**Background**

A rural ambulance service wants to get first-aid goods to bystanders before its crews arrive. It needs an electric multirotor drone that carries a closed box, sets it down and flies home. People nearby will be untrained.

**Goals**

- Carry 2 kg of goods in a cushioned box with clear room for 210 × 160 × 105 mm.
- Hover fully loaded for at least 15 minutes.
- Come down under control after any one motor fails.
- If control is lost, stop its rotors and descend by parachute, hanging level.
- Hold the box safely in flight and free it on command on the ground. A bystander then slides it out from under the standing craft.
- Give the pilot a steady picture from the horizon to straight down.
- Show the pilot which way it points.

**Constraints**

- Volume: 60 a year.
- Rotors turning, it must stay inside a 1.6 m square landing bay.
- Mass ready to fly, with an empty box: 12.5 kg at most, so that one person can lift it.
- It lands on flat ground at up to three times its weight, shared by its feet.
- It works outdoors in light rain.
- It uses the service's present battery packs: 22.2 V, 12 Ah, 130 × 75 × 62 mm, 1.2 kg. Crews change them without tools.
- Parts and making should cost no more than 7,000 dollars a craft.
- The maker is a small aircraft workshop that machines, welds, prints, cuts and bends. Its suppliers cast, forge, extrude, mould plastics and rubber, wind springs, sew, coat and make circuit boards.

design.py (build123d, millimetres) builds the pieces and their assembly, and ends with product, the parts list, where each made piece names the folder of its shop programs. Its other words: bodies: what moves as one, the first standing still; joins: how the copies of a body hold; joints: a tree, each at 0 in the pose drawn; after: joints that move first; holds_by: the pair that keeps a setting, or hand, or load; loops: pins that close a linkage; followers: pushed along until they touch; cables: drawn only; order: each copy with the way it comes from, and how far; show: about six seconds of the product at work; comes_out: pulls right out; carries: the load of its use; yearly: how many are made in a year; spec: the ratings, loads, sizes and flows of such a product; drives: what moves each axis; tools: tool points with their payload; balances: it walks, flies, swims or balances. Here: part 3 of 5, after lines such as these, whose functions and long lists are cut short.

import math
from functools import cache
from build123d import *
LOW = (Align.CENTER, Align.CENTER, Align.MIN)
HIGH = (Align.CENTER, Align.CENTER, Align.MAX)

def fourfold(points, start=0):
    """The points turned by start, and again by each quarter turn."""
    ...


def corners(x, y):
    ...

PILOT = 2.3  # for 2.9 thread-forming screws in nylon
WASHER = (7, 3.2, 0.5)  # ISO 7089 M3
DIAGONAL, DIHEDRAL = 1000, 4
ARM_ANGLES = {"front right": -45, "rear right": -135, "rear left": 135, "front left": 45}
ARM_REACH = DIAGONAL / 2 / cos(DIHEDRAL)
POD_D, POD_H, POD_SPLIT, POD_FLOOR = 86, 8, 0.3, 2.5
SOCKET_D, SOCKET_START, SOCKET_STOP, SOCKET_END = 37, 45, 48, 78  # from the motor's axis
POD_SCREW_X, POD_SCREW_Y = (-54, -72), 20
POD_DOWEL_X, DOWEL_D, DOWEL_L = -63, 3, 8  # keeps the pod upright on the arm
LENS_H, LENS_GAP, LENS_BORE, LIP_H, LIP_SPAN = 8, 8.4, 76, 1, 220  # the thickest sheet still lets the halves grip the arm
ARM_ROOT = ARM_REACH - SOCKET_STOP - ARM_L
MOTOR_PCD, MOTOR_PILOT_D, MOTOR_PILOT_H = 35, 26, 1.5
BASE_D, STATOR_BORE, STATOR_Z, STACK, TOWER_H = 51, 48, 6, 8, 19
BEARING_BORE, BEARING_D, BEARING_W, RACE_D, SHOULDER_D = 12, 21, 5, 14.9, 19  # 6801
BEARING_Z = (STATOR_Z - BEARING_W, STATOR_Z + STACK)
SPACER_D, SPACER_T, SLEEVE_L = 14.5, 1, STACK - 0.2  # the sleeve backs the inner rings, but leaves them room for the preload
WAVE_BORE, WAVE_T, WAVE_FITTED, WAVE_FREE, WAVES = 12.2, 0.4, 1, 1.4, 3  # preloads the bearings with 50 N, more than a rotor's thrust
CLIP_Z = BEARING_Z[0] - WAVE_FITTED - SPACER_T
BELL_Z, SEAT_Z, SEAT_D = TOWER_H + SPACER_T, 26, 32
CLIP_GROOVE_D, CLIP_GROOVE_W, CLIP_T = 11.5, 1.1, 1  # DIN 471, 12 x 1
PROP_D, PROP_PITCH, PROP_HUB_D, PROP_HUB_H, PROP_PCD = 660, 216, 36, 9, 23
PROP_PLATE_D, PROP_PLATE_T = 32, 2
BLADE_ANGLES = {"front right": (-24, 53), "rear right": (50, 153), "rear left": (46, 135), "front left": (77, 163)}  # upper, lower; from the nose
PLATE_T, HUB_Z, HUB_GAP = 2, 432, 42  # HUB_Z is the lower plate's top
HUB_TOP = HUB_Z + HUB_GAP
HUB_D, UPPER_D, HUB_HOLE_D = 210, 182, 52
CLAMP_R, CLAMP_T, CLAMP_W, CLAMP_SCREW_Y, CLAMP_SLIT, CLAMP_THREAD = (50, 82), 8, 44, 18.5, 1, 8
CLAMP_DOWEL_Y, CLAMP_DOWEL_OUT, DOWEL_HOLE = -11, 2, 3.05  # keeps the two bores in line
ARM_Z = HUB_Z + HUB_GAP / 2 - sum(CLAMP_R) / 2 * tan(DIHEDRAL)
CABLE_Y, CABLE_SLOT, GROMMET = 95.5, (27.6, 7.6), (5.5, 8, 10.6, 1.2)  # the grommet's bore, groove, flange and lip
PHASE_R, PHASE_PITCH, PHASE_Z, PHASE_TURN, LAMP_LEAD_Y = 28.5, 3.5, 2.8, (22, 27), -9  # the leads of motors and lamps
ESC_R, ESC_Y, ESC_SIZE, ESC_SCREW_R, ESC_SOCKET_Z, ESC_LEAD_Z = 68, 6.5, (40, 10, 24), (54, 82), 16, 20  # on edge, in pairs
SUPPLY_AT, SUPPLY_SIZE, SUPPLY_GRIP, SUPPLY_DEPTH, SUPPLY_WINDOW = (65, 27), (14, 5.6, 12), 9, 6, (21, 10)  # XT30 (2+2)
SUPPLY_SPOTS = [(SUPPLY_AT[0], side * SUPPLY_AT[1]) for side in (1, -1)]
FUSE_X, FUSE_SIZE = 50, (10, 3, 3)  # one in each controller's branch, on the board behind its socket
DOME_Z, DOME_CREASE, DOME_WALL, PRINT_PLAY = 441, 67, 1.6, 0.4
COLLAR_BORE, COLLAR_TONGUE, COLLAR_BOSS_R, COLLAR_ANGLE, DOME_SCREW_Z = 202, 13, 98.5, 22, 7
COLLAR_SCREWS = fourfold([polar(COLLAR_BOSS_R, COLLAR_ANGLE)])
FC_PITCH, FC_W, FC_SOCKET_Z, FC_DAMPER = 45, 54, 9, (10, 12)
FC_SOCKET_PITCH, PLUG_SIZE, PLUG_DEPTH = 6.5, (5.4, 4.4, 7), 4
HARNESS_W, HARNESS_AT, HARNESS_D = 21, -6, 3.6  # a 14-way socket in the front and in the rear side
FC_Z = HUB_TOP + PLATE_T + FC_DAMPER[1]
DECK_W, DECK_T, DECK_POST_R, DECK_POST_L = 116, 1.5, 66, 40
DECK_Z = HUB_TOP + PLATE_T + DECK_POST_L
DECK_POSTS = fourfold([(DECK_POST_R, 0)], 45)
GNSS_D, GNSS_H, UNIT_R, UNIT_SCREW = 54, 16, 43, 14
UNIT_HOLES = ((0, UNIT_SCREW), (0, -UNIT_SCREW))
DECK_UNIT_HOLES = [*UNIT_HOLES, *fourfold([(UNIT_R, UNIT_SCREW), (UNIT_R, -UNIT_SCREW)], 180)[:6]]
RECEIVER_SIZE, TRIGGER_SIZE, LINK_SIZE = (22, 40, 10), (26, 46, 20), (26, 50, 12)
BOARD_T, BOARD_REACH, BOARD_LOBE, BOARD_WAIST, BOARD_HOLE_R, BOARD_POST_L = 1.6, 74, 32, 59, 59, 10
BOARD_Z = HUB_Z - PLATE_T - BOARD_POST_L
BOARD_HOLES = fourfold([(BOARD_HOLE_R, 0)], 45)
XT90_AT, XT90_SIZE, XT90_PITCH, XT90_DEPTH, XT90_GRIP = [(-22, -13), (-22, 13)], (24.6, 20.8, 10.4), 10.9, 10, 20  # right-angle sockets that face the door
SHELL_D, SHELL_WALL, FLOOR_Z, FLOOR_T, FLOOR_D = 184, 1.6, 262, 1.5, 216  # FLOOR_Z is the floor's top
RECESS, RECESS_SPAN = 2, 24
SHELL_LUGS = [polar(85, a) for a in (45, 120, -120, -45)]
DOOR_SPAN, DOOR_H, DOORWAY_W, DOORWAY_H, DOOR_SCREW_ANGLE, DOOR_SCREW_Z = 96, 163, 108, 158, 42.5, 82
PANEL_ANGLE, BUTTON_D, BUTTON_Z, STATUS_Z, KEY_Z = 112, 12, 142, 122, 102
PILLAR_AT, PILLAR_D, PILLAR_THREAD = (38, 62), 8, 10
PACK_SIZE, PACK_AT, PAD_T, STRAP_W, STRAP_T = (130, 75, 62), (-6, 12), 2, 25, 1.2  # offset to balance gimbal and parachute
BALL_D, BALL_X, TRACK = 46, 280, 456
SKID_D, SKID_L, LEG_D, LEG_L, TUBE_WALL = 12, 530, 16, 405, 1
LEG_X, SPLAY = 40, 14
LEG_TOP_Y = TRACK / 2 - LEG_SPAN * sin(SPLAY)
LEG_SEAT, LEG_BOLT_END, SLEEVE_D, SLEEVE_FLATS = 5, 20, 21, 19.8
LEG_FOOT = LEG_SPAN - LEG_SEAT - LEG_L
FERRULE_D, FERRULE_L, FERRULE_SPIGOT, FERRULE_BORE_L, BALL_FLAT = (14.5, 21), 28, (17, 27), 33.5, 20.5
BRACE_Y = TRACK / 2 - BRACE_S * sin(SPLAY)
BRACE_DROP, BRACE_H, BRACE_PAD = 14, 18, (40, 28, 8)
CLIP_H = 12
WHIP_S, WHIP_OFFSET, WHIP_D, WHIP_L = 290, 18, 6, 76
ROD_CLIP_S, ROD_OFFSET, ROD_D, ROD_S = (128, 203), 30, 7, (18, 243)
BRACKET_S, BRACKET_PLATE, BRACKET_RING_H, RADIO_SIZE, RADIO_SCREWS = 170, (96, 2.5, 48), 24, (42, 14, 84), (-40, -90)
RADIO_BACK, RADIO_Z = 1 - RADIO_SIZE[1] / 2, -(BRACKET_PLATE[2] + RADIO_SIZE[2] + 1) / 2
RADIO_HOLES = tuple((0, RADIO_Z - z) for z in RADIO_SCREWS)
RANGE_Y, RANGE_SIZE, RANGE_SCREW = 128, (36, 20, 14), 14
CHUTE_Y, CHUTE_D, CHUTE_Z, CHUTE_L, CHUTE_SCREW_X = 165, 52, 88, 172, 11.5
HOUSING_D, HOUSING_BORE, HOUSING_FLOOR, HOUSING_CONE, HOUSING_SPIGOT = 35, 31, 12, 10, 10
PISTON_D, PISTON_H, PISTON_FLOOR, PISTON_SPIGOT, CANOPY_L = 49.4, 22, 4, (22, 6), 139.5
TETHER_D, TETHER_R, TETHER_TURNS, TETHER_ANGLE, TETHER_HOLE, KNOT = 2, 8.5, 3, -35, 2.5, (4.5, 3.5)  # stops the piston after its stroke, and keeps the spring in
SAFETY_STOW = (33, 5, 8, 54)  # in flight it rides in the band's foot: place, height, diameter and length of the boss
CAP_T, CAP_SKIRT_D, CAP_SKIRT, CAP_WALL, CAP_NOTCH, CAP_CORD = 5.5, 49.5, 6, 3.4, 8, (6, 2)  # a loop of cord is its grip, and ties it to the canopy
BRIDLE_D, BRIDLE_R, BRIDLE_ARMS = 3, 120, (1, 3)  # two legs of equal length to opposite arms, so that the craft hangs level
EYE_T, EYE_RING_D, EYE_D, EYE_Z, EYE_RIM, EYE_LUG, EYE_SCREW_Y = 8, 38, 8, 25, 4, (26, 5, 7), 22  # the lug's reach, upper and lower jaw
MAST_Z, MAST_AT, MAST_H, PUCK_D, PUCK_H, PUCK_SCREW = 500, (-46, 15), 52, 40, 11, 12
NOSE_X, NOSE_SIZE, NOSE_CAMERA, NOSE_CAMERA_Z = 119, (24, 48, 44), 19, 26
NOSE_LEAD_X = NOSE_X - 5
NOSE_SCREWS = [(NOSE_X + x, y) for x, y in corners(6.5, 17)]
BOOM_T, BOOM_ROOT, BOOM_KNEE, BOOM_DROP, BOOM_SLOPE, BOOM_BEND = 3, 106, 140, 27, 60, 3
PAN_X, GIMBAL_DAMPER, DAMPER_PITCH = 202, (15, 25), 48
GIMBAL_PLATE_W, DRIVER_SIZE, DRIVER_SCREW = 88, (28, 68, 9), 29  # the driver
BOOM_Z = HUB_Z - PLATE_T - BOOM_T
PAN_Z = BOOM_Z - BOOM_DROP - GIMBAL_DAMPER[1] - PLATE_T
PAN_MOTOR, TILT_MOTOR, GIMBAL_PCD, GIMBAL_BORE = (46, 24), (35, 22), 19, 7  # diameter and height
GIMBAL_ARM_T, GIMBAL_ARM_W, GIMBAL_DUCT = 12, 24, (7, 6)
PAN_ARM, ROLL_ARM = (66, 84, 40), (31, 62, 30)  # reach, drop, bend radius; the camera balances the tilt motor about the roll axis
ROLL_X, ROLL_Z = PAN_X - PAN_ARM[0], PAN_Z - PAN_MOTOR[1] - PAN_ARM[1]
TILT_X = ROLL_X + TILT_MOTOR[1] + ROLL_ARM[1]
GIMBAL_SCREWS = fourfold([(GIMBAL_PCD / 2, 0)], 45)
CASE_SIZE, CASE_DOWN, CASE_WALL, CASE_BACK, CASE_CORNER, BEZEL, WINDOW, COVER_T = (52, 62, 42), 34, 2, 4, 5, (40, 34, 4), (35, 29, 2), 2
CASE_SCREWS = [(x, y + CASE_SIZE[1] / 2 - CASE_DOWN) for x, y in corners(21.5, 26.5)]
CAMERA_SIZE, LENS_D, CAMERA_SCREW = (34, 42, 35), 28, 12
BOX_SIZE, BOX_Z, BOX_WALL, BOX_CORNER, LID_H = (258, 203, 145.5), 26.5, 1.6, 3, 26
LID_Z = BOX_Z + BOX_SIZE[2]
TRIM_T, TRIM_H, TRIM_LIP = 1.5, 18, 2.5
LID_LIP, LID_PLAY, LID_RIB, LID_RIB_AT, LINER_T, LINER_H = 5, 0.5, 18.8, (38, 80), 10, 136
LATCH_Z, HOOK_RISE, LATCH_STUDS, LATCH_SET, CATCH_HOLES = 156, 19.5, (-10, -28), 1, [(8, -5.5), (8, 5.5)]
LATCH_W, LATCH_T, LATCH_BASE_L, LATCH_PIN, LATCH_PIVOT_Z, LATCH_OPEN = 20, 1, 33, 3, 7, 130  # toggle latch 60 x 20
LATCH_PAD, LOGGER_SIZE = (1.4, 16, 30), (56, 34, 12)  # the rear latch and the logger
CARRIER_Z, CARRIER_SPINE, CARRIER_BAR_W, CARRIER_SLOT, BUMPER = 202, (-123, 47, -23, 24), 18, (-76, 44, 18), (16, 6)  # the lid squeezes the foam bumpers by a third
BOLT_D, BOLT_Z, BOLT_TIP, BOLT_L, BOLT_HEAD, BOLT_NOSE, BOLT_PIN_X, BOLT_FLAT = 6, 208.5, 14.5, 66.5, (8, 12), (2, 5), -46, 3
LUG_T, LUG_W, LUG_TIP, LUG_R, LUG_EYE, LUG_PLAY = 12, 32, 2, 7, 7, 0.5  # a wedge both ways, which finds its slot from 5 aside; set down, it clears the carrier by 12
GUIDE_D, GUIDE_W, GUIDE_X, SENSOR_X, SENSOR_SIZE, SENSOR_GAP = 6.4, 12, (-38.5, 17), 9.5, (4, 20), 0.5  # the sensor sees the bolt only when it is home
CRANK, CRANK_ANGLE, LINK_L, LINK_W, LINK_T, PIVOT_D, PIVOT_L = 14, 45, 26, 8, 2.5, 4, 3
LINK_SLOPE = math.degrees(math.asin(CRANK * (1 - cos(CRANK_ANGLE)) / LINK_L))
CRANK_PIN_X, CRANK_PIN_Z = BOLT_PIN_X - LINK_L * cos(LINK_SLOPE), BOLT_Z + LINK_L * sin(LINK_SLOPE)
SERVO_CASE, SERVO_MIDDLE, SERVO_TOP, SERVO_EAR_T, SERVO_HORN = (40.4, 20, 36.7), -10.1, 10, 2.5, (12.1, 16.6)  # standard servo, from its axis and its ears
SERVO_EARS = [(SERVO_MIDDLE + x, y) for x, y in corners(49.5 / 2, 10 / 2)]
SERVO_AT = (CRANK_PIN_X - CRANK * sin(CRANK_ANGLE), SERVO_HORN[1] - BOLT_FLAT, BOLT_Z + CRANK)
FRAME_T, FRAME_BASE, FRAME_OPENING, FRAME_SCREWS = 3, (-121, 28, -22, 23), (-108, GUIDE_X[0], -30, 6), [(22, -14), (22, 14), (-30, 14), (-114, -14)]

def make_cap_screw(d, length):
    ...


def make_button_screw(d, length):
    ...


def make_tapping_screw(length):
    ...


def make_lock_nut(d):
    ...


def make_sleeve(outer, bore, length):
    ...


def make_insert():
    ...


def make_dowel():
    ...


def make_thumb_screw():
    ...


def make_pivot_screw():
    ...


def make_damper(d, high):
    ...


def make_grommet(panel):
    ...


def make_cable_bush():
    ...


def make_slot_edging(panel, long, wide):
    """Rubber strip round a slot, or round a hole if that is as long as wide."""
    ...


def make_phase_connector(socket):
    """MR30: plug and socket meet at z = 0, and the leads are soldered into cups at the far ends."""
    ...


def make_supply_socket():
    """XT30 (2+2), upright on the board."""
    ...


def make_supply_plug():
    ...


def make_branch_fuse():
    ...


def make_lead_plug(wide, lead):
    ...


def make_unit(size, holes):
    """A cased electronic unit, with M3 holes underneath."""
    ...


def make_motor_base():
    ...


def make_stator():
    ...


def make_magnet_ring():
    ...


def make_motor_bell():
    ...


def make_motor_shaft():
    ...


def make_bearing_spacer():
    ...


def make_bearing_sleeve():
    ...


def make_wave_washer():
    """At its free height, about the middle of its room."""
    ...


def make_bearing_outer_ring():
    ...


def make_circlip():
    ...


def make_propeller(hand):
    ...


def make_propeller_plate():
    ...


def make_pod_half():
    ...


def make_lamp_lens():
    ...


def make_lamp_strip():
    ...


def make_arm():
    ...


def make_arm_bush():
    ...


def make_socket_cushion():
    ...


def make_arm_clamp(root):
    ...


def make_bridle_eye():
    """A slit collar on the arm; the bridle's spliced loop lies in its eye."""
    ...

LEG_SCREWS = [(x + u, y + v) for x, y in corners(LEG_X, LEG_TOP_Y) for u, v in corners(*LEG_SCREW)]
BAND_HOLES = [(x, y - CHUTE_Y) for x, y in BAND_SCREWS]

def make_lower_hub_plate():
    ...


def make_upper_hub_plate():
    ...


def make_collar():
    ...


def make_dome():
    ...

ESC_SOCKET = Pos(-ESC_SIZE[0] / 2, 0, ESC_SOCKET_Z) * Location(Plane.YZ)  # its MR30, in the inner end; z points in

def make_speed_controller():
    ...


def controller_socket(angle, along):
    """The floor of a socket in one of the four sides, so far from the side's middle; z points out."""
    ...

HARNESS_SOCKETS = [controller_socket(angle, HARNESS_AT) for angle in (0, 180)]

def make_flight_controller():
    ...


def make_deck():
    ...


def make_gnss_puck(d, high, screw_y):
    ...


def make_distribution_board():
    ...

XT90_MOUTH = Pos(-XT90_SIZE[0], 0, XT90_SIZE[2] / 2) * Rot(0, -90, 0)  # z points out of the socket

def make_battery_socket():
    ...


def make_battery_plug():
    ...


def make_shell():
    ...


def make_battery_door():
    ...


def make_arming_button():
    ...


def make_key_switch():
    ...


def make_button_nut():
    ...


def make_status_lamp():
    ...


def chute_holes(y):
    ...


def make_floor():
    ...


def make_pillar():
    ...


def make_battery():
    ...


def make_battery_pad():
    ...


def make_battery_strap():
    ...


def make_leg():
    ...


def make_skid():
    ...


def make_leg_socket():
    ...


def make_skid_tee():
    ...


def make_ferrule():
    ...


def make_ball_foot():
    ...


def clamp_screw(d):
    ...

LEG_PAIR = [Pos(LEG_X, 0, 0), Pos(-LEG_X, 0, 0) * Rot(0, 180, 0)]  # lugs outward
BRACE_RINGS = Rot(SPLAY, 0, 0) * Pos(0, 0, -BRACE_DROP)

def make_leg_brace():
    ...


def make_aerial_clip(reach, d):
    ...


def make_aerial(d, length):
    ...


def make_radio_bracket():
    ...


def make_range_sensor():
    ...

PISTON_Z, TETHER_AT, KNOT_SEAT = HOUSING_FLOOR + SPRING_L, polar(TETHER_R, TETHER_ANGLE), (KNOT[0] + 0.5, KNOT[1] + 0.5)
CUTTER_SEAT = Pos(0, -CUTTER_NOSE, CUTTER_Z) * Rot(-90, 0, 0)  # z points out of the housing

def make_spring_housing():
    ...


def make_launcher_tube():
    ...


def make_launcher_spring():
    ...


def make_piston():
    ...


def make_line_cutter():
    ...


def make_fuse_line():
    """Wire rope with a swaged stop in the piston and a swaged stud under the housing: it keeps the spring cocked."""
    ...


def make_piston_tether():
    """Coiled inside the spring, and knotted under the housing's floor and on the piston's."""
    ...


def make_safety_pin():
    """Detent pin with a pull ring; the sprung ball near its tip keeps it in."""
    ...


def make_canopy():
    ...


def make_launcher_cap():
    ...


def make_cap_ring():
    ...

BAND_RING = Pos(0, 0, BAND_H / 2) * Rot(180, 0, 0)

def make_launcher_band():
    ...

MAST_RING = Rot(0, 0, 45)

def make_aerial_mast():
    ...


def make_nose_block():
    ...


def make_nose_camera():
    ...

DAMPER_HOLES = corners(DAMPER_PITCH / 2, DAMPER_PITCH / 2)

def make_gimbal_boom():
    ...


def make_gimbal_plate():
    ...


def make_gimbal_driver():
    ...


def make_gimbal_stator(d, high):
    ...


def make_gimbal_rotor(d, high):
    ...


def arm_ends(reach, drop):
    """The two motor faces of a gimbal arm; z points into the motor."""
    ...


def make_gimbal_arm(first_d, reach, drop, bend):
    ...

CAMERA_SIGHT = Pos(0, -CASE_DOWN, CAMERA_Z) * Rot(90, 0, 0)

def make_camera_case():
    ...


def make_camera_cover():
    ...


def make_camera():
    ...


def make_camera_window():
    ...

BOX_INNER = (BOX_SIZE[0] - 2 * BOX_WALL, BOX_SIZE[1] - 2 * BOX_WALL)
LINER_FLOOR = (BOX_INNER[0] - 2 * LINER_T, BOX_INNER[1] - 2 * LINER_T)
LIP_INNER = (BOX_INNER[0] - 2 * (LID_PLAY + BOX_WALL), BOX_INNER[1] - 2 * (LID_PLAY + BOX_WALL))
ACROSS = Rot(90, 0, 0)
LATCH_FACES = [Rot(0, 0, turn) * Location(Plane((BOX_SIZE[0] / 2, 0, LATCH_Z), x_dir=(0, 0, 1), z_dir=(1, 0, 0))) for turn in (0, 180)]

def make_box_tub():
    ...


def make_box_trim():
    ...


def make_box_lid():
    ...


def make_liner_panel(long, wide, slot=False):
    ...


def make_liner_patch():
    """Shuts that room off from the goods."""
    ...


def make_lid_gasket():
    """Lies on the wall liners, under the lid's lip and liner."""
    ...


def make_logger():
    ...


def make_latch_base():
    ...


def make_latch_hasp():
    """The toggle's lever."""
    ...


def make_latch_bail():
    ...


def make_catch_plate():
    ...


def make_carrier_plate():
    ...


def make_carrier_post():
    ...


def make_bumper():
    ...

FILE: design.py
@cache
def make_release_frame():
    base = CARRIER_Z + PLATE_T
    servo_x, wall_y, servo_z = SERVO_AT[0] + SERVO_MIDDLE, SERVO_AT[1], SERVO_AT[2] - base
    with BuildPart() as part:
        with BuildSketch():
            for (x0, x1, y0, y1), mode in ((FRAME_BASE, Mode.ADD), (FRAME_OPENING, Mode.SUBTRACT)):  # crank, link and the bolt's head move in the opening
                with Locations(((x0 + x1) / 2, (y0 + y1) / 2)):
                    RectangleRounded(x1 - x0, y1 - y0, 2, mode=mode)
        extrude(amount=FRAME_T)
        with BuildSketch(Plane.YZ.offset(GUIDE_X[0])):  # guide, on both sides of the lug
            with Locations((0, BOLT_Z - base)):
                Circle(GUIDE_W / 2)
            Rectangle(GUIDE_W, BOLT_Z - base, align=(Align.CENTER, Align.MIN))
            Rectangle(GUIDE_W, GUIDE_W, align=(Align.CENTER, Align.MAX), mode=Mode.SUBTRACT)
        extrude(amount=GUIDE_X[1] - GUIDE_X[0])
        with Locations((SENSOR_X, 0, BOLT_Z - base)):
            Cylinder(SENSOR_SIZE[0] / 2 + 2.5, 14, align=LOW)
            Cylinder(SENSOR_SIZE[0] / 2 + 0.1, 14, align=LOW, mode=Mode.SUBTRACT)
        with Locations(Pos(GUIDE_X[0], 0, BOLT_Z - base) * Rot(0, 90, 0)):
            Cylinder(GUIDE_D / 2, GUIDE_X[1] - GUIDE_X[0], align=LOW, mode=Mode.SUBTRACT)
        Box(LUG_T, LUG_W + 2 * LUG_PLAY, 30, align=LOW, mode=Mode.SUBTRACT)
        with Locations((servo_x, wall_y, 0)):
            Box(SERVO_CASE[0] + 18, 8, servo_z + SERVO_CASE[1] / 2, align=(Align.CENTER, Align.MIN, Align.MIN))
        with Locations((servo_x, wall_y, servo_z)):
            Box(SERVO_CASE[0] + 0.6, 20, SERVO_CASE[1] + 0.6, mode=Mode.SUBTRACT)
        with Locations(*[Pos(SERVO_AT[0] + x, wall_y, servo_z + y) * Rot(90, 0, 0) for x, y in SERVO_EARS]):
            Hole(PILOT / 2, 8)
        with Locations(*FRAME_SCREWS):
            Cylinder(3.75, 9, align=LOW)
            Cylinder(PILOT / 2, 9, align=LOW, mode=Mode.SUBTRACT)
    return part.part


@cache
def make_release_bolt():
    with BuildPart() as part:
        Cone(BOLT_D / 2, BOLT_NOSE[0] / 2, BOLT_NOSE[1], align=HIGH)  # the nose lifts a box that is held low
        with Locations((0, 0, -BOLT_NOSE[1])):
            Cylinder(BOLT_D / 2, BOLT_L - BOLT_NOSE[1], align=HIGH)
        with Locations((0, 0, -BOLT_L)):
            Cylinder(BOLT_HEAD[0] / 2, BOLT_HEAD[1], align=LOW)
        with Locations((0, -BOLT_FLAT, -BOLT_L)):
            Box(BOLT_HEAD[0], BOLT_HEAD[0], BOLT_HEAD[1], align=(Align.CENTER, Align.MAX, Align.MIN), mode=Mode.SUBTRACT)
        with Locations(Pos(0, 0, BOLT_PIN_X - BOLT_TIP) * Rot(90, 0, 0)):
            Hole(3 / 2)
    return part.part


@cache
def make_bolt_sensor():
    with BuildPart() as part:
        Cylinder(SENSOR_SIZE[0] / 2, SENSOR_SIZE[1], align=LOW)
    return part.part


@cache
def make_release_link():
    with BuildPart() as part:
        with BuildSketch():
            SlotCenterToCenter(LINK_L, LINK_W)
            with GridLocations(LINK_L, 0, 2, 1):
                Circle(PIVOT_D / 2 + 0.1, mode=Mode.SUBTRACT)
        extrude(amount=LINK_T)
    return part.part


@cache
def make_servo_case():
    with BuildPart() as part:
        with Locations((SERVO_MIDDLE, 0, SERVO_TOP)):
            Box(*SERVO_CASE, align=HIGH)
        fillet(part.edges().filter_by(Axis.Z), 1.5)
        with BuildSketch():
            with Locations((SERVO_MIDDLE, 0)):
                RectangleRounded(54.5, SERVO_CASE[1], 1.6)
            with Locations(*SERVO_EARS):
                Circle(4.4 / 2, mode=Mode.SUBTRACT)
        extrude(amount=SERVO_EAR_T)
        Cylinder(6.5, SERVO_HORN[0] - 0.5, align=LOW)
        Cylinder(3, SERVO_HORN[0], align=LOW, mode=Mode.SUBTRACT)
    return part.part


@cache
def make_servo_horn():
    with BuildPart() as part:
        with BuildSketch(Plane.XY.offset(SERVO_HORN[0])):
            Circle(5.5)
            with Locations((CRANK, 0)):
                Circle(4)
            make_hull()
            with Locations((CRANK, 0)):
                Circle(3 / 2, mode=Mode.SUBTRACT)
        extrude(amount=SERVO_HORN[1] - SERVO_HORN[0])
        with Locations((0, 0, SERVO_HORN[0])):
            Cylinder(2.95, SERVO_HORN[0] - 0.05, align=HIGH)
    return part.part


# ---- where the copies stand

UP, DOWN, FORE, AFT = (0, 0, 1), (0, 0, -1), (1, 0, 0), (-1, 0, 0)
OVER = Rot(180, 0, 0)


def on_top(points, z):
    return [Pos(x, y, z) for x, y in points]


def beneath(points, z):
    return [Pos(x, y, z) * OVER for x, y in points]


def each(outer, inner):
    return [a * b for a in outer for b in inner]


SPOKES = [Rot(0, 0, angle) for angle in ARM_ANGLES.values()]
ARMS = [Pos(0, 0, ARM_Z) * spoke * Rot(0, -DIHEDRAL, 0) for spoke in SPOKES]
PODS = each(ARMS, [Pos(ARM_REACH, 0, 0)])
HALVES = each(PODS, [Location(), OVER])  # upper, lower
MOTORS = each(HALVES, [Pos(0, 0, POD_H)])
PHASE_CONNECTORS = each(HALVES, [Pos(-SOCKET_STOP, 0, PHASE_Z) * Rot(0, -90, 0)])
ROTOR_NAMES = [f"{arm} {level} rotor" for arm in ARM_ANGLES for level in ("upper", "lower")]
PHASES = [angle - ARM_ANGLES[arm] for arm in ARM_ANGLES for angle in BLADE_ANGLES[arm]]
HANDS = [1, -1, -1, 1] * 2  # 1 turns anticlockwise from above
SIDES = [1, -1] * 4
ROTORS = [motor * Rot(0, 0, side * phase) for motor, side, phase in zip(MOTORS, SIDES, PHASES)]
PROPS = [PODS[k // 2] * Pos(0, 0, SIDES[k] * (POD_H + SEAT_Z + PROP_HUB_H / 2)) * Rot(0, 0, PHASES[k]) for k in range(8)]
ROOT_CLAMPS, OUTER_CLAMPS = [each(SPOKES, [Pos(r, 0, HUB_Z + HUB_GAP / 2)]) for r in CLAMP_R]
CLAMPS = ROOT_CLAMPS + OUTER_CLAMPS
CLAMP_FACE = Pos(0, 0, HUB_GAP / 2 + PLATE_T)
QUARTERS = each(SPOKES, [Rot(0, 0, 45)])
ESCS = each(QUARTERS, [Pos(ESC_R, side * ESC_Y, HUB_Z) for side in (1, -1)])  # of each arm's upper and lower motor
SUPPLIES = each(QUARTERS, on_top(SUPPLY_SPOTS, BOARD_Z))
EYES = [ARMS[k] * Pos(BRIDLE_R, 0, 0) for k in BRIDLE_ARMS]
EYE_COLLARS = each(EYES, [Location(Plane.YZ)])
BOARD = Pos(0, 0, BOARD_Z) * OVER
UNDER_HUB, UNDER_FLOOR, DECK_TOP = HUB_Z - PLATE_T, FLOOR_Z - FLOOR_T, DECK_Z + DECK_T
PACKS = [Pos(*PACK_AT, FLOOR_Z + PAD_T + k * PACK_SIZE[2]) for k in (1, 0)]
SOCKETS = beneath(XT90_AT, BOARD_Z - BOARD_T)
SOCKETS_IN_USE = {0: (2,), 90: (-1, 0, 1, 2), 180: (2,), -90: (-1, 1)}
DOME_FIXINGS = [Rot(0, 0, COLLAR_ANGLE + a) * Pos(HUB_D / 2, 0, DOME_Z + DOME_SCREW_Z) * Rot(0, 90, 0) for a in range(0, 360, 90)]
DOOR_FIXINGS = [Rot(0, 0, 180 + a) * Pos(SHELL_D / 2, 0, FLOOR_Z + DOOR_SCREW_Z) * Rot(0, 90, 0) for a in (DOOR_SCREW_ANGLE, -DOOR_SCREW_ANGLE)]
BUTTON, STATUS, KEY = [Rot(0, 0, PANEL_ANGLE) * Pos(SHELL_D / 2, 0, FLOOR_Z + z) * Rot(0, 90, 0) for z in (BUTTON_Z, STATUS_Z, KEY_Z)]

FLANKS = [Rot(0, 0, 180), Location()]  # starboard, port
GEARS = each(FLANKS, [Pos(0, TRACK / 2, BALL_D / 2) * Rot(SPLAY, 0, 0)])  # z up the legs, y outward
LEGS = each(GEARS, [Pos(LEG_X, 0, 0), Pos(-LEG_X, 0, 0)])
FEET = each(GEARS, [Pos(BALL_X, 0, 0) * Rot(0, 90, 0), Pos(-BALL_X, 0, 0) * Rot(0, -90, 0)])
BRACES = each(FLANKS, [Pos(0, BRACE_Y, UNDER_FLOOR)])
LEG_BOLTS = [gear * Pos(side * LEG_X, 0, s) * Rot(0, side * 90, 0) for gear in GEARS for s in (LEG_FOOT + LEG_BOLT_END, LEG_FOOT + LEG_L - LEG_BOLT_END) for side in (1, -1)]
WHIP_CLIPS = each(each(GEARS, [Pos(0, 0, WHIP_S)]), LEG_PAIR)
WHIPS = each(LEGS, [Pos(0, WHIP_OFFSET, WHIP_S + CLIP_H / 2) * OVER])
ROD_CLIPS = [LEGS[0] * Pos(0, 0, s) for s in ROD_CLIP_S]
ROD = LEGS[0] * Pos(0, ROD_OFFSET, ROD_S[0])
BRACKET = GEARS[0] * Pos(0, 0, BRACKET_S)
RADIO = BRACKET * Pos(0, RADIO_BACK, RADIO_Z) * Rot(-90, 0, 0)
CHUTE = Pos(0, -CHUTE_Y, FLOOR_Z)
BAND, MAST = Pos(0, -CHUTE_Y, HUB_Z), Pos(0, -CHUTE_Y, MAST_Z)
PUCK = MAST * Pos(*MAST_AT, MAST_H)
PISTON = CHUTE * Pos(0, 0, PISTON_Z)

PAN = Pos(PAN_X, 0, PAN_Z) * OVER  # each gimbal motor: z from its stator's face to its rotor's
ROLL = Pos(ROLL_X, 0, ROLL_Z) * Rot(0, 90, 0)
TILT = Pos(TILT_X, -ROLL_ARM[0], ROLL_Z) * Rot(-90, 0, 0) * Rot(0, 0, 180)
PAN_ARM_AT = Pos(PAN_X, 0, PAN_Z - PAN_MOTOR[1])
ROLL_ARM_AT = Location(Plane((ROLL_X + TILT_MOTOR[1], 0, ROLL_Z), x_dir=(0, 1, 0), z_dir=AFT))
CASE = TILT * Pos(0, 0, TILT_MOTOR[1])
COVER = CASE * Pos(0, 0, CASE_SIZE[2])
ARM_SCREWS = beneath(GIMBAL_SCREWS, -GIMBAL_ARM_T / 2)
GIMBAL_DAMPERS = [(PAN_X + x, y) for x, y in DAMPER_HOLES]

CARRIER_TOP = CARRIER_Z + PLATE_T
SERVO = Pos(*SERVO_AT) * Rot(90, 0, 0)
LINK_PINS = [Pos(x, -BOLT_FLAT, z) * ACROSS for x, z in ((CRANK_PIN_X, CRANK_PIN_Z), (BOLT_PIN_X, BOLT_Z))]
SENSOR = Pos(SENSOR_X, 0, BOLT_Z + BOLT_D / 2 + SENSOR_GAP)
CATCHES = each(LATCH_FACES, [Pos(HOOK_RISE, 0, 0)])
LATCH_SEATS = each(LATCH_FACES, beneath([(x, 0) for x in LATCH_STUDS], -BOX_WALL - LATCH_PAD[0]))
LINER_Z = BOX_Z + BOX_WALL
LID_LINER_Z = LID_Z + LID_H - BOX_WALL - LID_RIB - LINER_T

AT = {
    "Motor base": MOTORS,
    "Stator": MOTORS,
    "Bearing outer ring": each(MOTORS, [Pos(0, 0, z) for z in BEARING_Z]),
    "Bearing inner ring": each(MOTORS, [Pos(0, 0, z) for z in BEARING_Z]),
    "Bearing spacer": each(ROTORS, [Pos(0, 0, CLIP_Z), Pos(0, 0, TOWER_H)]),
    "Bearing sleeve": each(ROTORS, [Pos(0, 0, STATOR_Z + (STACK - SLEEVE_L) / 2)]),
    "Wave washer": each(ROTORS, [Pos(0, 0, BEARING_Z[0] - WAVE_FITTED / 2)]),
    "Motor bell": ROTORS,
    "Magnet ring": ROTORS,
    "Motor shaft": ROTORS,
    "Circlip": each(ROTORS, [Pos(0, 0, CLIP_Z - CLIP_T)]),
    "Motor screw": each(MOTORS, beneath(fourfold([(MOTOR_PCD / 2, 0)], 45), -POD_FLOOR)),
    "Propeller CCW": [place for place, hand in zip(PROPS, HANDS) if hand > 0],
    "Propeller CW": [place for place, hand in zip(PROPS, HANDS) if hand < 0],
    "Propeller plate": each(ROTORS, [Pos(0, 0, SEAT_Z + PROP_HUB_H)]),
    "Propeller screw": each(ROTORS, on_top(fourfold([(PROP_PCD / 2, 0)], 45), SEAT_Z + PROP_HUB_H + PROP_PLATE_T)),
    "Pod half": HALVES,
    "Pod dowel": each(HALVES, [Pos(POD_DOWEL_X, 0, SOCKET_D / 2 - DOWEL_L)]),
    "Pod screw": each(HALVES, on_top([(x, POD_SCREW_Y) for x in POD_SCREW_X], POD_H)),

    "Green lens": [PODS[0] * Pos(0, 0, -LENS_GAP / 2)],
    "White lens": each(PODS[1:3], [Pos(0, 0, -LENS_GAP / 2)]),
    "Red lens": [PODS[3] * Pos(0, 0, -LENS_GAP / 2)],
    "Lamp strip": PODS,
    "Phase plug": PHASE_CONNECTORS + each(ESCS, [ESC_SOCKET]),
    "Phase socket": PHASE_CONNECTORS,
    "Socket cushion": each(PODS, [Pos(-SOCKET_STOP - 1, 0, 0) * Rot(0, -90, 0)]),
    "Arm": each(ARMS, [Pos(ARM_ROOT, 0, 0)]),
    "Arm bush": each(ARMS, [Pos(ARM_ROOT, 0, 0) * Rot(0, 90, 0)]),
    "Bridle eye": EYE_COLLARS,
    "Eye screw": each(EYES, [Pos(0, EYE_SCREW_Y, EYE_LUG[1])]),
    "Root clamp": ROOT_CLAMPS,
    "Arm clamp": OUTER_CLAMPS,
    "Clamp dowel": each(CLAMPS, [Pos(0, CLAMP_DOWEL_Y, -HUB_GAP / 2 - CLAMP_DOWEL_OUT)]),
    "Pinch screw": each(CLAMPS, [CLAMP_FACE * Pos(0, CLAMP_SCREW_Y, 0)]),
    "Arm pin screw": each(ROOT_CLAMPS, [CLAMP_FACE]),
    "Clamp screw": each(CLAMPS, [CLAMP_FACE * Pos(0, -CLAMP_SCREW_Y, 0), *each([Rot(0, 180, 0) * CLAMP_FACE], on_top([(0, -CLAMP_SCREW_Y), (0, CLAMP_SCREW_Y)], 0))]),
    "Lower hub plate": [Pos(0, 0, UNDER_HUB)],
    "Upper hub plate": [Pos(0, 0, HUB_TOP)],
    "Hub grommet": on_top([(CABLE_Y, 0)], UNDER_HUB),
    "Hub edging": on_top([(0, CABLE_Y), (0, -CABLE_Y)], UNDER_HUB),
    "Window edging": each(QUARTERS, on_top(SUPPLY_SPOTS, UNDER_HUB)),
    "Centre edging": [Pos(0, 0, UNDER_HUB)],
    "Speed controller": ESCS,
    "Controller screw": each(ESCS, beneath([(r - ESC_R, 0) for r in ESC_SCREW_R], -PLATE_T)),
    "Collar": [Pos(0, 0, HUB_Z)],
    "Collar screw": beneath(COLLAR_SCREWS, UNDER_HUB),
    "Dome": [Pos(0, 0, DOME_Z)],
    "Dome insert": each(DOME_FIXINGS, [Pos(0, 0, -DOME_WALL - PRINT_PLAY - 0.1)]),
    "Dome screw": DOME_FIXINGS,
    "Controller damper": on_top(corners(FC_PITCH / 2, FC_PITCH / 2), HUB_TOP + PLATE_T),
    "Damper screw": beneath(corners(FC_PITCH / 2, FC_PITCH / 2), HUB_TOP) + on_top(corners(FC_PITCH / 2, FC_PITCH / 2), FC_Z + 2),
    "Flight controller": [Pos(0, 0, FC_Z)],
    "Lead plug": [Pos(0, 0, FC_Z) * controller_socket(angle, number * FC_SOCKET_PITCH) for angle, numbers in SOCKETS_IN_USE.items() for number in numbers],
    "Harness plug": each([Pos(0, 0, FC_Z)], HARNESS_SOCKETS),
    "Deck post": on_top(DECK_POSTS, HUB_TOP + PLATE_T),
    "Deck screw": beneath(DECK_POSTS, HUB_TOP) + on_top(DECK_POSTS, DECK_TOP),
    "Deck": [Pos(0, 0, DECK_Z)],
    "Satellite receiver": [Pos(0, 0, DECK_TOP)],
    "Control receiver": [Pos(-UNIT_R, 0, DECK_TOP)],
    "Parachute trigger": [Pos(0, -UNIT_R, DECK_TOP) * Rot(0, 0, 90)],
    "Video link": [Pos(UNIT_R, 0, DECK_TOP)],
    "Unit screw": beneath(DECK_UNIT_HOLES, DECK_Z),
    "Board post": on_top(BOARD_HOLES, BOARD_Z),
    "Board screw": on_top(BOARD_HOLES, HUB_Z) + beneath(BOARD_HOLES, BOARD_Z - BOARD_T),
    "Distribution board": [BOARD],
    "Battery socket": SOCKETS,
    "Battery plug": each(SOCKETS, [XT90_MOUTH]),
    "Supply socket": SUPPLIES,
    "Supply plug": each(SUPPLIES, [Pos(0, 0, SUPPLY_SIZE[2])]),
    "Branch fuse": each(QUARTERS, on_top([(FUSE_X, y) for _, y in SUPPLY_SPOTS], BOARD_Z)),
    "Pillar": on_top(corners(*PILLAR_AT), FLOOR_Z),
    "Pillar screw": on_top(corners(*PILLAR_AT), HUB_Z) + beneath(corners(*PILLAR_AT), CARRIER_Z),
    "Floor": [Pos(0, 0, UNDER_FLOOR)],
    "Floor edging": on_top([(0, CABLE_Y), (0, -CABLE_Y)], UNDER_FLOOR),
    "Shell": [Pos(0, 0, FLOOR_Z)],
    "Shell screw": beneath(SHELL_LUGS, UNDER_FLOOR),
    "Arming button": [BUTTON],
    "Parachute switch": [KEY],
    "Button nut": each([BUTTON, KEY], [Pos(0, 0, -4) * OVER]),
    "Status lamp": [STATUS * Pos(0, 0, -5)],
    "Battery door": [Pos(0, 0, FLOOR_Z + 0.3)],
    "Door insert": each(DOOR_FIXINGS, [Pos(0, 0, -RECESS - 0.1)]),
    "Door screw": DOOR_FIXINGS,
    "Battery pad": [Pos(*PACK_AT, FLOOR_Z)],
    "Battery": PACKS,
    "Battery strap": [Pos(*PACK_AT, UNDER_FLOOR)],
    "Skid": each(GEARS, [Rot(0, 90, 0) * Pos(0, 0, -SKID_L / 2)]),
    "Skid tee": LEGS,
    "Ferrule": each(FEET, [Pos(0, 0, -BALL_FLAT)]),
    "Ball foot": FEET,
    "Leg": each(LEGS, [Pos(0, 0, LEG_FOOT)]),
    "Leg socket": each(FLANKS, on_top([(LEG_X, LEG_TOP_Y), (-LEG_X, LEG_TOP_Y)], UNDER_HUB)),
    "Leg bolt": each(LEG_BOLTS, [Pos(0, 0, SLEEVE_FLATS / 2)]),
    "Leg nut": each(LEG_BOLTS, [Pos(0, 0, -SLEEVE_FLATS / 2) * OVER]),
    "Socket screw": on_top(LEG_SCREWS, HUB_Z),
    "Leg brace": BRACES,
    "Brace screw": beneath(chute_holes(-CHUTE_Y) + chute_holes(CHUTE_Y), UNDER_FLOOR - BRACE_PAD[2]),
    "Brace nut": on_top(chute_holes(CHUTE_Y), FLOOR_Z),
    "Whip clip": WHIP_CLIPS,
    "Whip aerial": WHIPS,
    "Rod clip": ROD_CLIPS,
    "Rod aerial": [ROD],
    "Radio bracket": [BRACKET],
    "Telemetry radio": [RADIO],
    "Radio screw": [BRACKET * Pos(0, RADIO_BACK - 3, z) * Rot(90, 0, 0) for z in RADIO_SCREWS],
    "Clip screw": each(each(each(BRACES, [BRACE_RINGS]) + [BRACKET], LEG_PAIR) + WHIP_CLIPS + ROD_CLIPS, [clamp_screw(LEG_D)]),
    "Range sensor": beneath([(0, RANGE_Y)], UNDER_FLOOR),
    "Sensor screw": on_top([(RANGE_SCREW, RANGE_Y), (-RANGE_SCREW, RANGE_Y)], FLOOR_Z),
    "Spring housing": [CHUTE],
    "Line cutter": [CHUTE * CUTTER_SEAT],
    "Launcher spring": [CHUTE * Pos(0, 0, HOUSING_FLOOR)],
    "Piston": [PISTON],
    "Fuse line": [CHUTE],
    "Line nut": [CHUTE * OVER],
    "Piston tether": [CHUTE * Rot(0, 0, TETHER_ANGLE)],
    "Launcher tube": [CHUTE * Pos(0, 0, CHUTE_Z)],
    "Canopy": [PISTON * Pos(0, 0, PISTON_H)],
    "Launcher cap": [CHUTE * Pos(0, 0, CHUTE_Z + CHUTE_L)],
    "Cap ring": [CHUTE * Pos(0, 0, CHUTE_Z + CHUTE_L - CAP_SKIRT / 2)],
    "Launcher band": [BAND],
    "Safety pin": [BAND * Pos(-SAFETY_STOW[3] / 2, *SAFETY_STOW[:2]) * Location(Plane((0, 0, 0), x_dir=(0, 1, 0), z_dir=AFT))],
    "Band foot screw": beneath(BAND_HOLES, UNDER_HUB),
    "Band screw": each([BAND * BAND_RING, MAST * MAST_RING], [clamp_screw(CHUTE_D)]),
    "Aerial mast": [MAST],
    "Satellite aerial": [PUCK],
    "Aerial screw": each([PUCK], beneath([(0, PUCK_SCREW), (0, -PUCK_SCREW)], -3)),
    "Nose block": [Pos(NOSE_X, 0, HUB_Z)],
    "Nose insert": beneath(NOSE_SCREWS, HUB_Z),
    "Nose screw": beneath(NOSE_SCREWS, BOOM_Z),
    "Nose camera": [Pos(NOSE_X + NOSE_SIZE[0] / 2 - 3, 0, HUB_Z + NOSE_CAMERA_Z) * Rot(0, 90, 0)],
    "Gimbal boom": [Pos(0, 0, BOOM_Z)],
    "Boom grommet": [Pos(NOSE_LEAD_X, 0, BOOM_Z)],
    "Gimbal damper": on_top(GIMBAL_DAMPERS, PAN_Z + PLATE_T),
    "Mount screw": beneath(GIMBAL_DAMPERS, PAN_Z) + on_top(GIMBAL_DAMPERS, BOOM_Z - BOOM_DROP + BOOM_T),
    "Gimbal plate": [Pos(PAN_X, 0, PAN_Z)],
    "Cable bush": [Pos(PAN_X, 0, PAN_Z + PLATE_T)],
    "Gimbal driver": [Pos(PAN_X, 0, PAN_Z + PLATE_T)],
    "Driver screw": beneath([(PAN_X, DRIVER_SCREW), (PAN_X, -DRIVER_SCREW)], PAN_Z),
    "Pan stator": [PAN],
    "Pan rotor": [PAN],
    "Pan screw": each([PAN], beneath(GIMBAL_SCREWS, -PLATE_T)),
    "Pan arm": [PAN_ARM_AT],
    "Gimbal stator": [ROLL, TILT],
    "Gimbal rotor": [ROLL, TILT],
    "Roll arm": [ROLL_ARM_AT],
    "Gimbal arm screw": each(each([PAN_ARM_AT], arm_ends(*PAN_ARM[:2])) + each([ROLL_ARM_AT], arm_ends(*ROLL_ARM[:2])), ARM_SCREWS),
    "Camera case": [CASE],
    "Case screw": each([CASE], on_top(GIMBAL_SCREWS, CASE_BACK)),
    "Camera": [COVER * OVER],
    "Camera cover": [COVER],
    "Camera screw": each([COVER], on_top([(0, CAMERA_SCREW), (0, -CAMERA_SCREW)], COVER_T)),
    "Cover screw": each([COVER], on_top(CASE_SCREWS, COVER_T)),
    "Camera window": [CASE * CAMERA_SIGHT],
    "Carrier post": on_top(corners(*PILLAR_AT), CARRIER_TOP),
    "Carrier plate": [Pos(0, 0, CARRIER_Z)],
    "Bumper": beneath(corners(*LID_RIB_AT), CARRIER_Z),
    "Release frame": [Pos(0, 0, CARRIER_TOP)],
    "Frame screw": beneath(FRAME_SCREWS, CARRIER_Z),
    "Servo case": [SERVO],
    "Servo washer": each([SERVO], on_top(SERVO_EARS, SERVO_EAR_T)),
    "Servo screw": each([SERVO], on_top(SERVO_EARS, SERVO_EAR_T + WASHER[2])),
    "Servo horn": [SERVO * Rot(0, 0, CRANK_ANGLE - 90)],
    "Release bolt": [Pos(BOLT_TIP, 0, BOLT_Z) * Rot(0, 90, 0)],
    "Bolt sensor": [SENSOR],
    "Release link": [LINK_PINS[1] * Rot(0, 0, -LINK_SLOPE) * Pos(-LINK_L / 2, 0, (PIVOT_L - LINK_T) / 2)],
    "Pivot screw": each(LINK_PINS, [Pos(0, 0, PIVOT_L)]),
    "Box tub": [Pos(0, 0, BOX_Z)],
    "Box trim": [Pos(0, 0, BOX_Z - TRIM_T)],
    "Box lid": [Pos(0, 0, LID_Z)],
    "Floor liner": [Pos(0, 0, LINER_Z)],
    "Lid liner": [Pos(0, 0, LID_LINER_Z)],
    "Lid gasket": [Pos(0, 0, LINER_Z + LINER_H)],
    "Side liner": each(FLANKS, [Pos(0, BOX_INNER[1] / 2, LINER_Z + LINER_H / 2) * Rot(90, 0, 0)]),
    "End liner": [Rot(0, 0, a) * Pos(0, BOX_INNER[0] / 2, LINER_Z + LINER_H / 2) * Rot(90, 0, 0) for a in (-90, 90)],
    "Liner patch": each(LATCH_FACES, [Pos(sum(LATCH_STUDS) / 2, 0, -BOX_WALL - LINER_T) * Rot(0, 0, 90)]),
    "Temperature logger": [Pos(0, 0, LID_LINER_Z) * OVER],
    "Latch base": LATCH_FACES,
    "Latch hasp": LATCH_FACES,
    "Latch bail": LATCH_FACES,
    "Latch washer": LATCH_SEATS,
    "Latch nut": each(LATCH_SEATS, [Pos(0, 0, WASHER[2])]),
    "Catch plate": CATCHES,
    "Catch screw": each(CATCHES, on_top(CATCH_HOLES, LATCH_T)),
}


def placed(name, piece):
    return [place * piece for place in AT[name]]


if __name__ == "__main__":
    assembly = Compound(children=[
        *placed("Motor base", make_motor_base()),  # Motor base
        *placed("Stator", make_stator()),  # Stator
        *placed("Bearing outer ring", make_bearing_outer_ring()),  # Bearing outer ring
        *placed("Bearing inner ring", make_sleeve(RACE_D, BEARING_BORE, BEARING_W)),  # Bearing inner ring
        *placed("Bearing spacer", make_bearing_spacer()),  # Bearing spacer
        *placed("Bearing sleeve", make_bearing_sleeve()),  # Bearing sleeve
        *placed("Wave washer", make_wave_washer()),  # Wave washer
        *placed("Motor bell", make_motor_bell()),  # Motor bell
        *placed("Magnet ring", make_magnet_ring()),  # Magnet ring
        *placed("Motor shaft", make_motor_shaft()),  # Motor shaft
        *placed("Circlip", make_circlip()),  # Circlip
        *placed("Motor screw", make_button_screw(4, 10)),  # Motor screw
        *placed("Propeller CCW", make_propeller(1)),  # Propeller CCW
        *placed("Propeller CW", make_propeller(-1)),  # Propeller CW
        *placed("Propeller plate", make_propeller_plate()),  # Propeller plate
        *placed("Propeller screw", make_button_screw(3, 16)),  # Propeller screw
        *placed("Pod half", make_pod_half()),  # Pod half
        *placed("Pod dowel", make_dowel()),  # Pod dowel
        *placed("Pod screw", make_cap_screw(3, 16)),  # Pod screw
        *placed("Green lens", make_lamp_lens()),  # Green lens
        *placed("White lens", make_lamp_lens()),  # White lens
        *placed("Red lens", make_lamp_lens()),  # Red lens
        *placed("Lamp strip", make_lamp_strip()),  # Lamp strip
        *placed("Phase plug", make_phase_connector(False)),  # Phase plug
        *placed("Phase socket", make_phase_connector(True)),  # Phase socket
        *placed("Socket cushion", make_socket_cushion()),  # Socket cushion
        *placed("Arm", make_arm()),  # Arm
        *placed("Arm bush", make_arm_bush()),  # Arm bush
        *placed("Bridle eye", make_bridle_eye()),  # Bridle eye
        *placed("Eye screw", make_cap_screw(3, 12)),  # Eye screw
        *placed("Root clamp", make_arm_clamp(True)),  # Root clamp
        *placed("Arm clamp", make_arm_clamp(False)),  # Arm clamp
        *placed("Clamp dowel", make_dowel()),  # Clamp dowel
        *placed("Pinch screw", make_cap_screw(3, 30)),  # Pinch screw
        *placed("Arm pin screw", make_button_screw(3, 12)),  # Arm pin screw
        *placed("Clamp screw", make_button_screw(3, 8)),  # Clamp screw
        *placed("Lower hub plate", make_lower_hub_plate()),  # Lower hub plate
        *placed("Upper hub plate", make_upper_hub_plate()),  # Upper hub plate
        *placed("Hub grommet", make_grommet(PLATE_T)),  # Hub grommet
        *placed("Hub edging", make_slot_edging(PLATE_T, *CABLE_SLOT)),  # Hub edging
        *placed("Window edging", make_slot_edging(PLATE_T, *SUPPLY_WINDOW)),  # Window edging
        *placed("Centre edging", make_slot_edging(PLATE_T, HUB_HOLE_D, HUB_HOLE_D)),  # Centre edging
        *placed("Speed controller", make_speed_controller()),  # Speed controller
        *placed("Controller screw", make_button_screw(3, 6)),  # Controller screw
        *placed("Collar", make_collar()),  # Collar
        *placed("Collar screw", make_tapping_screw(9.5)),  # Collar screw
        *placed("Dome", make_dome()),  # Dome
        *placed("Dome insert", make_insert()),  # Dome insert
        *placed("Dome screw", make_button_screw(3, 8)),  # Dome screw
        *placed("Controller damper", make_damper(*FC_DAMPER)),  # Controller damper
        *placed("Damper screw", make_button_screw(3, 6)),  # Damper screw
        *placed("Flight controller", make_flight_controller()),  # Flight controller
        *placed("Lead plug", make_lead_plug(PLUG_SIZE[0], 3)),  # Lead plug
        *placed("Harness plug", make_lead_plug(HARNESS_W, HARNESS_D)),  # Harness plug
        *placed("Deck post", make_sleeve(6, 3, DECK_POST_L)),  # Deck post
        *placed("Deck screw", make_button_screw(3, 8)),  # Deck screw
        *placed("Deck", make_deck()),  # Deck
        *placed("Satellite receiver", make_gnss_puck(GNSS_D, GNSS_H, UNIT_SCREW)),  # Satellite receiver
        *placed("Control receiver", make_unit(RECEIVER_SIZE, UNIT_HOLES)),  # Control receiver
        *placed("Parachute trigger", make_unit(TRIGGER_SIZE, UNIT_HOLES)),  # Parachute trigger
        *placed("Video link", make_unit(LINK_SIZE, UNIT_HOLES)),  # Video link
        *placed("Unit screw", make_button_screw(3, 6)),  # Unit screw
        *placed("Board post", make_sleeve(6, 3, BOARD_POST_L)),  # Board post
        *placed("Board screw", make_button_screw(3, 6)),  # Board screw
        *placed("Distribution board", make_distribution_board()),  # Distribution board
        *placed("Battery socket", make_battery_socket()),  # Battery socket
        *placed("Battery plug", make_battery_plug()),  # Battery plug
        *placed("Supply socket", make_supply_socket()),  # Supply socket
        *placed("Supply plug", make_supply_plug()),  # Supply plug
        *placed("Branch fuse", make_branch_fuse()),  # Branch fuse
        *placed("Pillar", make_pillar()),  # Pillar
        *placed("Pillar screw", make_button_screw(4, 10)),  # Pillar screw
        *placed("Floor", make_floor()),  # Floor
        *placed("Floor edging", make_slot_edging(FLOOR_T, *CABLE_SLOT)),  # Floor edging
        *placed("Shell", make_shell()),  # Shell
        *placed("Shell screw", make_tapping_screw(9.5)),  # Shell screw
        *placed("Arming button", make_arming_button()),  # Arming button
        *placed("Parachute switch", make_key_switch()),  # Parachute switch
        *placed("Button nut", make_button_nut()),  # Button nut
        *placed("Status lamp", make_status_lamp()),  # Status lamp
        *placed("Battery door", make_battery_door()),  # Battery door
        *placed("Door insert", make_insert()),  # Door insert
        *placed("Door screw", make_thumb_screw()),  # Door screw
        *placed("Battery pad", make_battery_pad()),  # Battery pad
        *placed("Battery", make_battery()),  # Battery
        *placed("Battery strap", make_battery_strap()),  # Battery strap
        *placed("Skid", make_skid()),  # Skid
        *placed("Skid tee", make_skid_tee()),  # Skid tee
        *placed("Ferrule", make_ferrule()),  # Ferrule
        *placed("Ball foot", make_ball_foot()),  # Ball foot
        *placed("Leg", make_leg()),  # Leg
        *placed("Leg socket", make_leg_socket()),  # Leg socket
        *placed("Leg bolt", make_cap_screw(3, 25)),  # Leg bolt
        *placed("Leg nut", make_lock_nut(3)),  # Leg nut
        *placed("Socket screw", make_button_screw(3, 8)),  # Socket screw
        *placed("Leg brace", make_leg_brace()),  # Leg brace
        *placed("Brace screw", make_button_screw(4, 16)),  # Brace screw
        *placed("Brace nut", make_lock_nut(4)),  # Brace nut
        *placed("Whip clip", make_aerial_clip(WHIP_OFFSET, WHIP_D)),  # Whip clip
        *placed("Whip aerial", make_aerial(WHIP_D, WHIP_L)),  # Whip aerial
        *placed("Rod clip", make_aerial_clip(ROD_OFFSET, ROD_D)),  # Rod clip
        *placed("Rod aerial", make_aerial(ROD_D, ROD_S[1] - ROD_S[0])),  # Rod aerial
        *placed("Radio bracket", make_radio_bracket()),  # Radio bracket
        *placed("Telemetry radio", make_unit((RADIO_SIZE[0], RADIO_SIZE[2], RADIO_SIZE[1]), RADIO_HOLES)),  # Telemetry radio
        *placed("Radio screw", make_button_screw(3, 8)),  # Radio screw
        *placed("Clip screw", make_tapping_screw(13)),  # Clip screw
        *placed("Range sensor", make_range_sensor()),  # Range sensor
        *placed("Sensor screw", make_button_screw(3, 6)),  # Sensor screw
        *placed("Spring housing", make_spring_housing()),  # Spring housing
        *placed("Line cutter", make_line_cutter()),  # Line cutter
        *placed("Launcher spring", make_launcher_spring()),  # Launcher spring
        *placed("Piston", make_piston()),  # Piston
        *placed("Fuse line", make_fuse_line()),  # Fuse line
        *placed("Line nut", make_lock_nut(3)),  # Line nut
        *placed("Piston tether", make_piston_tether()),  # Piston tether
        *placed("Launcher tube", make_launcher_tube()),  # Launcher tube
        *placed("Canopy", make_canopy()),  # Canopy
        *placed("Launcher cap", make_launcher_cap()),  # Launcher cap
        *placed("Cap ring", make_cap_ring()),  # Cap ring
        *placed("Launcher band", make_launcher_band()),  # Launcher band
        *placed("Safety pin", make_safety_pin()),  # Safety pin
        *placed("Band foot screw", make_tapping_screw(9.5)),  # Band foot screw
        *placed("Band screw", make_tapping_screw(13)),  # Band screw
        *placed("Aerial mast", make_aerial_mast()),  # Aerial mast
        *placed("Satellite aerial", make_gnss_puck(PUCK_D, PUCK_H, PUCK_SCREW)),  # Satellite aerial
        *placed("Aerial screw", make_button_screw(3, 8)),  # Aerial screw
        *placed("Nose block", make_nose_block()),  # Nose block
        *placed("Nose insert", make_insert()),  # Nose insert
        *placed("Nose screw", make_button_screw(3, 10)),  # Nose screw
        *placed("Nose camera", make_nose_camera()),  # Nose camera
        *placed("Gimbal boom", make_gimbal_boom()),  # Gimbal boom
        *placed("Boom grommet", make_grommet(BOOM_T + PLATE_T)),  # Boom grommet
        *placed("Gimbal damper", make_damper(*GIMBAL_DAMPER)),  # Gimbal damper
        *placed("Mount screw", make_button_screw(3, 6)),  # Mount screw
        *placed("Gimbal plate", make_gimbal_plate()),  # Gimbal plate
        *placed("Cable bush", make_cable_bush()),  # Cable bush
        *placed("Gimbal driver", make_gimbal_driver()),  # Gimbal driver
        *placed("Driver screw", make_button_screw(3, 6)),  # Driver screw
        *placed("Pan stator", make_gimbal_stator(*PAN_MOTOR)),  # Pan stator
        *placed("Pan rotor", make_gimbal_rotor(*PAN_MOTOR)),  # Pan rotor
        *placed("Pan screw", make_button_screw(2.5, 6)),  # Pan screw
        *placed("Pan arm", make_gimbal_arm(PAN_MOTOR[0], *PAN_ARM)),  # Pan arm
        *placed("Gimbal stator", make_gimbal_stator(*TILT_MOTOR)),  # Gimbal stator
        *placed("Gimbal rotor", make_gimbal_rotor(*TILT_MOTOR)),  # Gimbal rotor
        *placed("Roll arm", make_gimbal_arm(TILT_MOTOR[0], *ROLL_ARM)),  # Roll arm
        *placed("Gimbal arm screw", make_cap_screw(2.5, 10)),  # Gimbal arm screw
        *placed("Camera case", make_camera_case()),  # Camera case
        *placed("Case screw", make_button_screw(2.5, 8)),  # Case screw
        *placed("Camera", make_camera()),  # Camera
        *placed("Camera cover", make_camera_cover()),  # Camera cover
        *placed("Camera screw", make_button_screw(3, 6)),  # Camera screw
        *placed("Cover screw", make_tapping_screw(9.5)),  # Cover screw
        *placed("Camera window", make_camera_window()),  # Camera window
        *placed("Carrier post", make_carrier_post()),  # Carrier post
        *placed("Carrier plate", make_carrier_plate()),  # Carrier plate
        *placed("Bumper", make_bumper()),  # Bumper
        *placed("Release frame", make_release_frame()),  # Release frame
        *placed("Frame screw", make_tapping_screw(9.5)),  # Frame screw
        *placed("Servo case", make_servo_case()),  # Servo case
        *placed("Servo washer", make_sleeve(*WASHER)),  # Servo washer
        *placed("Servo screw", make_tapping_screw(9.5)),  # Servo screw
        *placed("Servo horn", make_servo_horn()),  # Servo horn
        *placed("Release bolt", make_release_bolt()),  # Release bolt
        *placed("Bolt sensor", make_bolt_sensor()),  # Bolt sensor
        *placed("Release link", make_release_link()),  # Release link
        *placed("Pivot screw", make_pivot_screw()),  # Pivot screw
        *placed("Box tub", make_box_tub()),  # Box tub
        *placed("Box trim", make_box_trim()),  # Box trim
        *placed("Box lid", make_box_lid()),  # Box lid
        *placed("Floor liner", make_liner_panel(*LINER_FLOOR)),  # Floor liner
        *placed("Lid liner", make_liner_panel(*LIP_INNER)),  # Lid liner
        *placed("Lid gasket", make_lid_gasket()),  # Lid gasket
        *placed("Side liner", make_liner_panel(LINER_FLOOR[0], LINER_H)),  # Side liner
        *placed("End liner", make_liner_panel(BOX_INNER[1], LINER_H, True)),  # End liner
        *placed("Liner patch", make_liner_patch()),  # Liner patch
        *placed("Temperature logger", make_logger()),  # Temperature logger
        *placed("Latch base", make_latch_base()),  # Latch base
        *placed("Latch hasp", make_latch_hasp()),  # Latch hasp
        *placed("Latch bail", make_latch_bail()),  # Latch bail
        *placed("Latch washer", make_sleeve(*WASHER)),  # Latch washer
        *placed("Latch nut", make_lock_nut(3)),  # Latch nut
        *placed("Catch plate", make_catch_plate()),  # Catch plate
        *placed("Catch screw", make_tapping_screw(9.5)),  # Catch screw
    ])


# ---- the product

AL, PLATE, STAINLESS, NYLON, NYLON_ROD, ACETAL = "aluminium 6061-T6", "aluminium 7075-T6", "stainless steel 303", "PA12", "PA6", "acetal (POM)"
ANODISED, BLACK, GLOSS, RED, FOAM = "black anodised", "black plastic", "#10141c paint", "#e01b2c paint", "#d9d9d4 plastic"
MOTOR_UNIT = "frameless outrunner motor 8108, 36 slots, 42 poles, 170 KV, 25 V 22 A"
PAN_UNIT = "gimbal motor 4108, hollow shaft, with bearings and magnetic encoder, 12 V 1.5 A, 0.25 N m"
TILT_UNIT = "gimbal motor 2804, hollow shaft, with bearings and magnetic encoder, 12 V 0.8 A, 0.1 N m"
SERVO_UNIT = "hobby servo standard 60 g, digital, 180 deg, 2 N m, with metal horn"

LATCH_UNIT = "over-centre toggle latch 60 x 20 with wire bail and two M3 studs, zinc steel, 500 N"
GROOVED_PIN, CARBON = "half-length taper grooved pin ISO 8745 3 x 8", "carbon fibre and epoxy"


def made(folder, material, finish, **more):
    return {"folder": folder, "material": material, "finish": finish, **more}


def bought(name, material, finish, grams, **more):
    return {"bought": name, "material": material, "finish": finish, "grams": grams, **more}


def tapped(points, depth=6, z=0, d=3, male=False):
    return [{"male": male, "d": d, "pitch": {2.5: 0.45, 3: 0.5, 4: 0.7, 12: 0.75}[d], "from": [x, y, z], "to": [x, y, z + depth]} for x, y in points]


def spot(place, *point):
    return [round(v, 2) for v in (place * Pos(*point)).position]


def heading(place, way):
    return [round(v, 5) for v in (place * Pos(*way)).position - place.position]


def names(name, share=0, shares=1):
    """The copies of a piece, or one of several equal shares of them."""
    count = len(AT[name]) // shares
    return [f"{name}-{k + 1}" for k in range(share * count, (share + 1) * count)]


def pick(name, *numbers):
    return [f"{name}-{n}" for n in numbers]


def put(copies, way=UP, travel=30):
    """Steps that bring copies in along their own axis `way`; those that come the same way share a step."""
    steps = {}
    for copy in names(copies) if isinstance(copies, str) else copies:
        name, number = copy.rsplit("-", 1)
        steps.setdefault(tuple(heading(AT[name][int(number) - 1], way)), []).append(copy)
    return [{"put": some, "from": list(come), "travel": travel} for come, some in steps.items()]


def together(copies, place, way, travel):
    return [{"put": copies, "from": heading(place, way), "travel": travel}]


def group(name, steps, place, way, travel):
    return [{"group": name, "steps": steps}, *together([f"@{name}"], place, way, travel)]


def pairs(first, second, kind):
    """Joins each copy of the first piece to the copy of the second that it shares a place with."""
    a, b = (names(n) if isinstance(n, str) else n for n in (first, second))
    return [[copy, b[k * len(b) // len(a)], kind] for k, copy in enumerate(a)]


def propeller(k):
    return f"Propeller {'CCW' if HANDS[k] > 0 else 'CW'}-{HANDS[:k + 1].count(HANDS[k])}"


LENSES = ["Green lens-1", "White lens-1", "White lens-2", "Red lens-1"]
ROTOR_PIECES = ("Motor bell", "Magnet ring", "Motor shaft", "Bearing inner ring", "Bearing spacer", "Bearing sleeve", "Wave washer", "Circlip", "Propeller plate", "Propeller screw")
LID_PIECES = ("Box lid", "Lid liner", "Temperature logger", "Catch plate", "Catch screw")
TUB_PIECES = ("Box tub", "Box trim", "Floor liner", "Side liner", "End liner", "Liner patch", "Lid gasket", "Latch base", "Latch washer", "Latch nut")
LATCH_NAMES, BAIL_NAMES = ("front latch", "rear latch"), ("front bail", "rear bail")
CAMERA_PIECES = ("Camera case", "Case screw", "Camera", "Camera cover", "Camera screw", "Cover screw", "Camera window")
HERE = Location()


def pod_half_steps(k):
    motor, (low, high) = MOTORS[k], (2 * k + 1, 2 * k + 2)
    own = lambda name: names(name, k, 8)
    bell = put(own("Motor bell")) + put(own("Magnet ring"), DOWN, 20) + put(own("Motor shaft"), UP, 40)
    return [*put(own("Motor base")),
            *together([f"Bearing outer ring-{low}", f"Bearing inner ring-{low}"], motor, DOWN, 15), *put(own("Bearing sleeve"), UP, 20),
            *together([f"Bearing outer ring-{high}", f"Bearing inner ring-{high}"], motor, UP, 15),
            *put(own("Stator"), UP, 25), *put(pick("Bearing spacer", high), UP, 10), *group(f"bell {k + 1}", bell, motor, UP, 35),
            *put(own("Wave washer"), DOWN, 10), *put(pick("Bearing spacer", low), DOWN, 10), *put(own("Circlip"), DOWN, 10),
            *put(own("Pod half"), DOWN, 40), *put(own("Motor screw"), UP, 15), *put(own("Pod dowel"), UP, 10)]
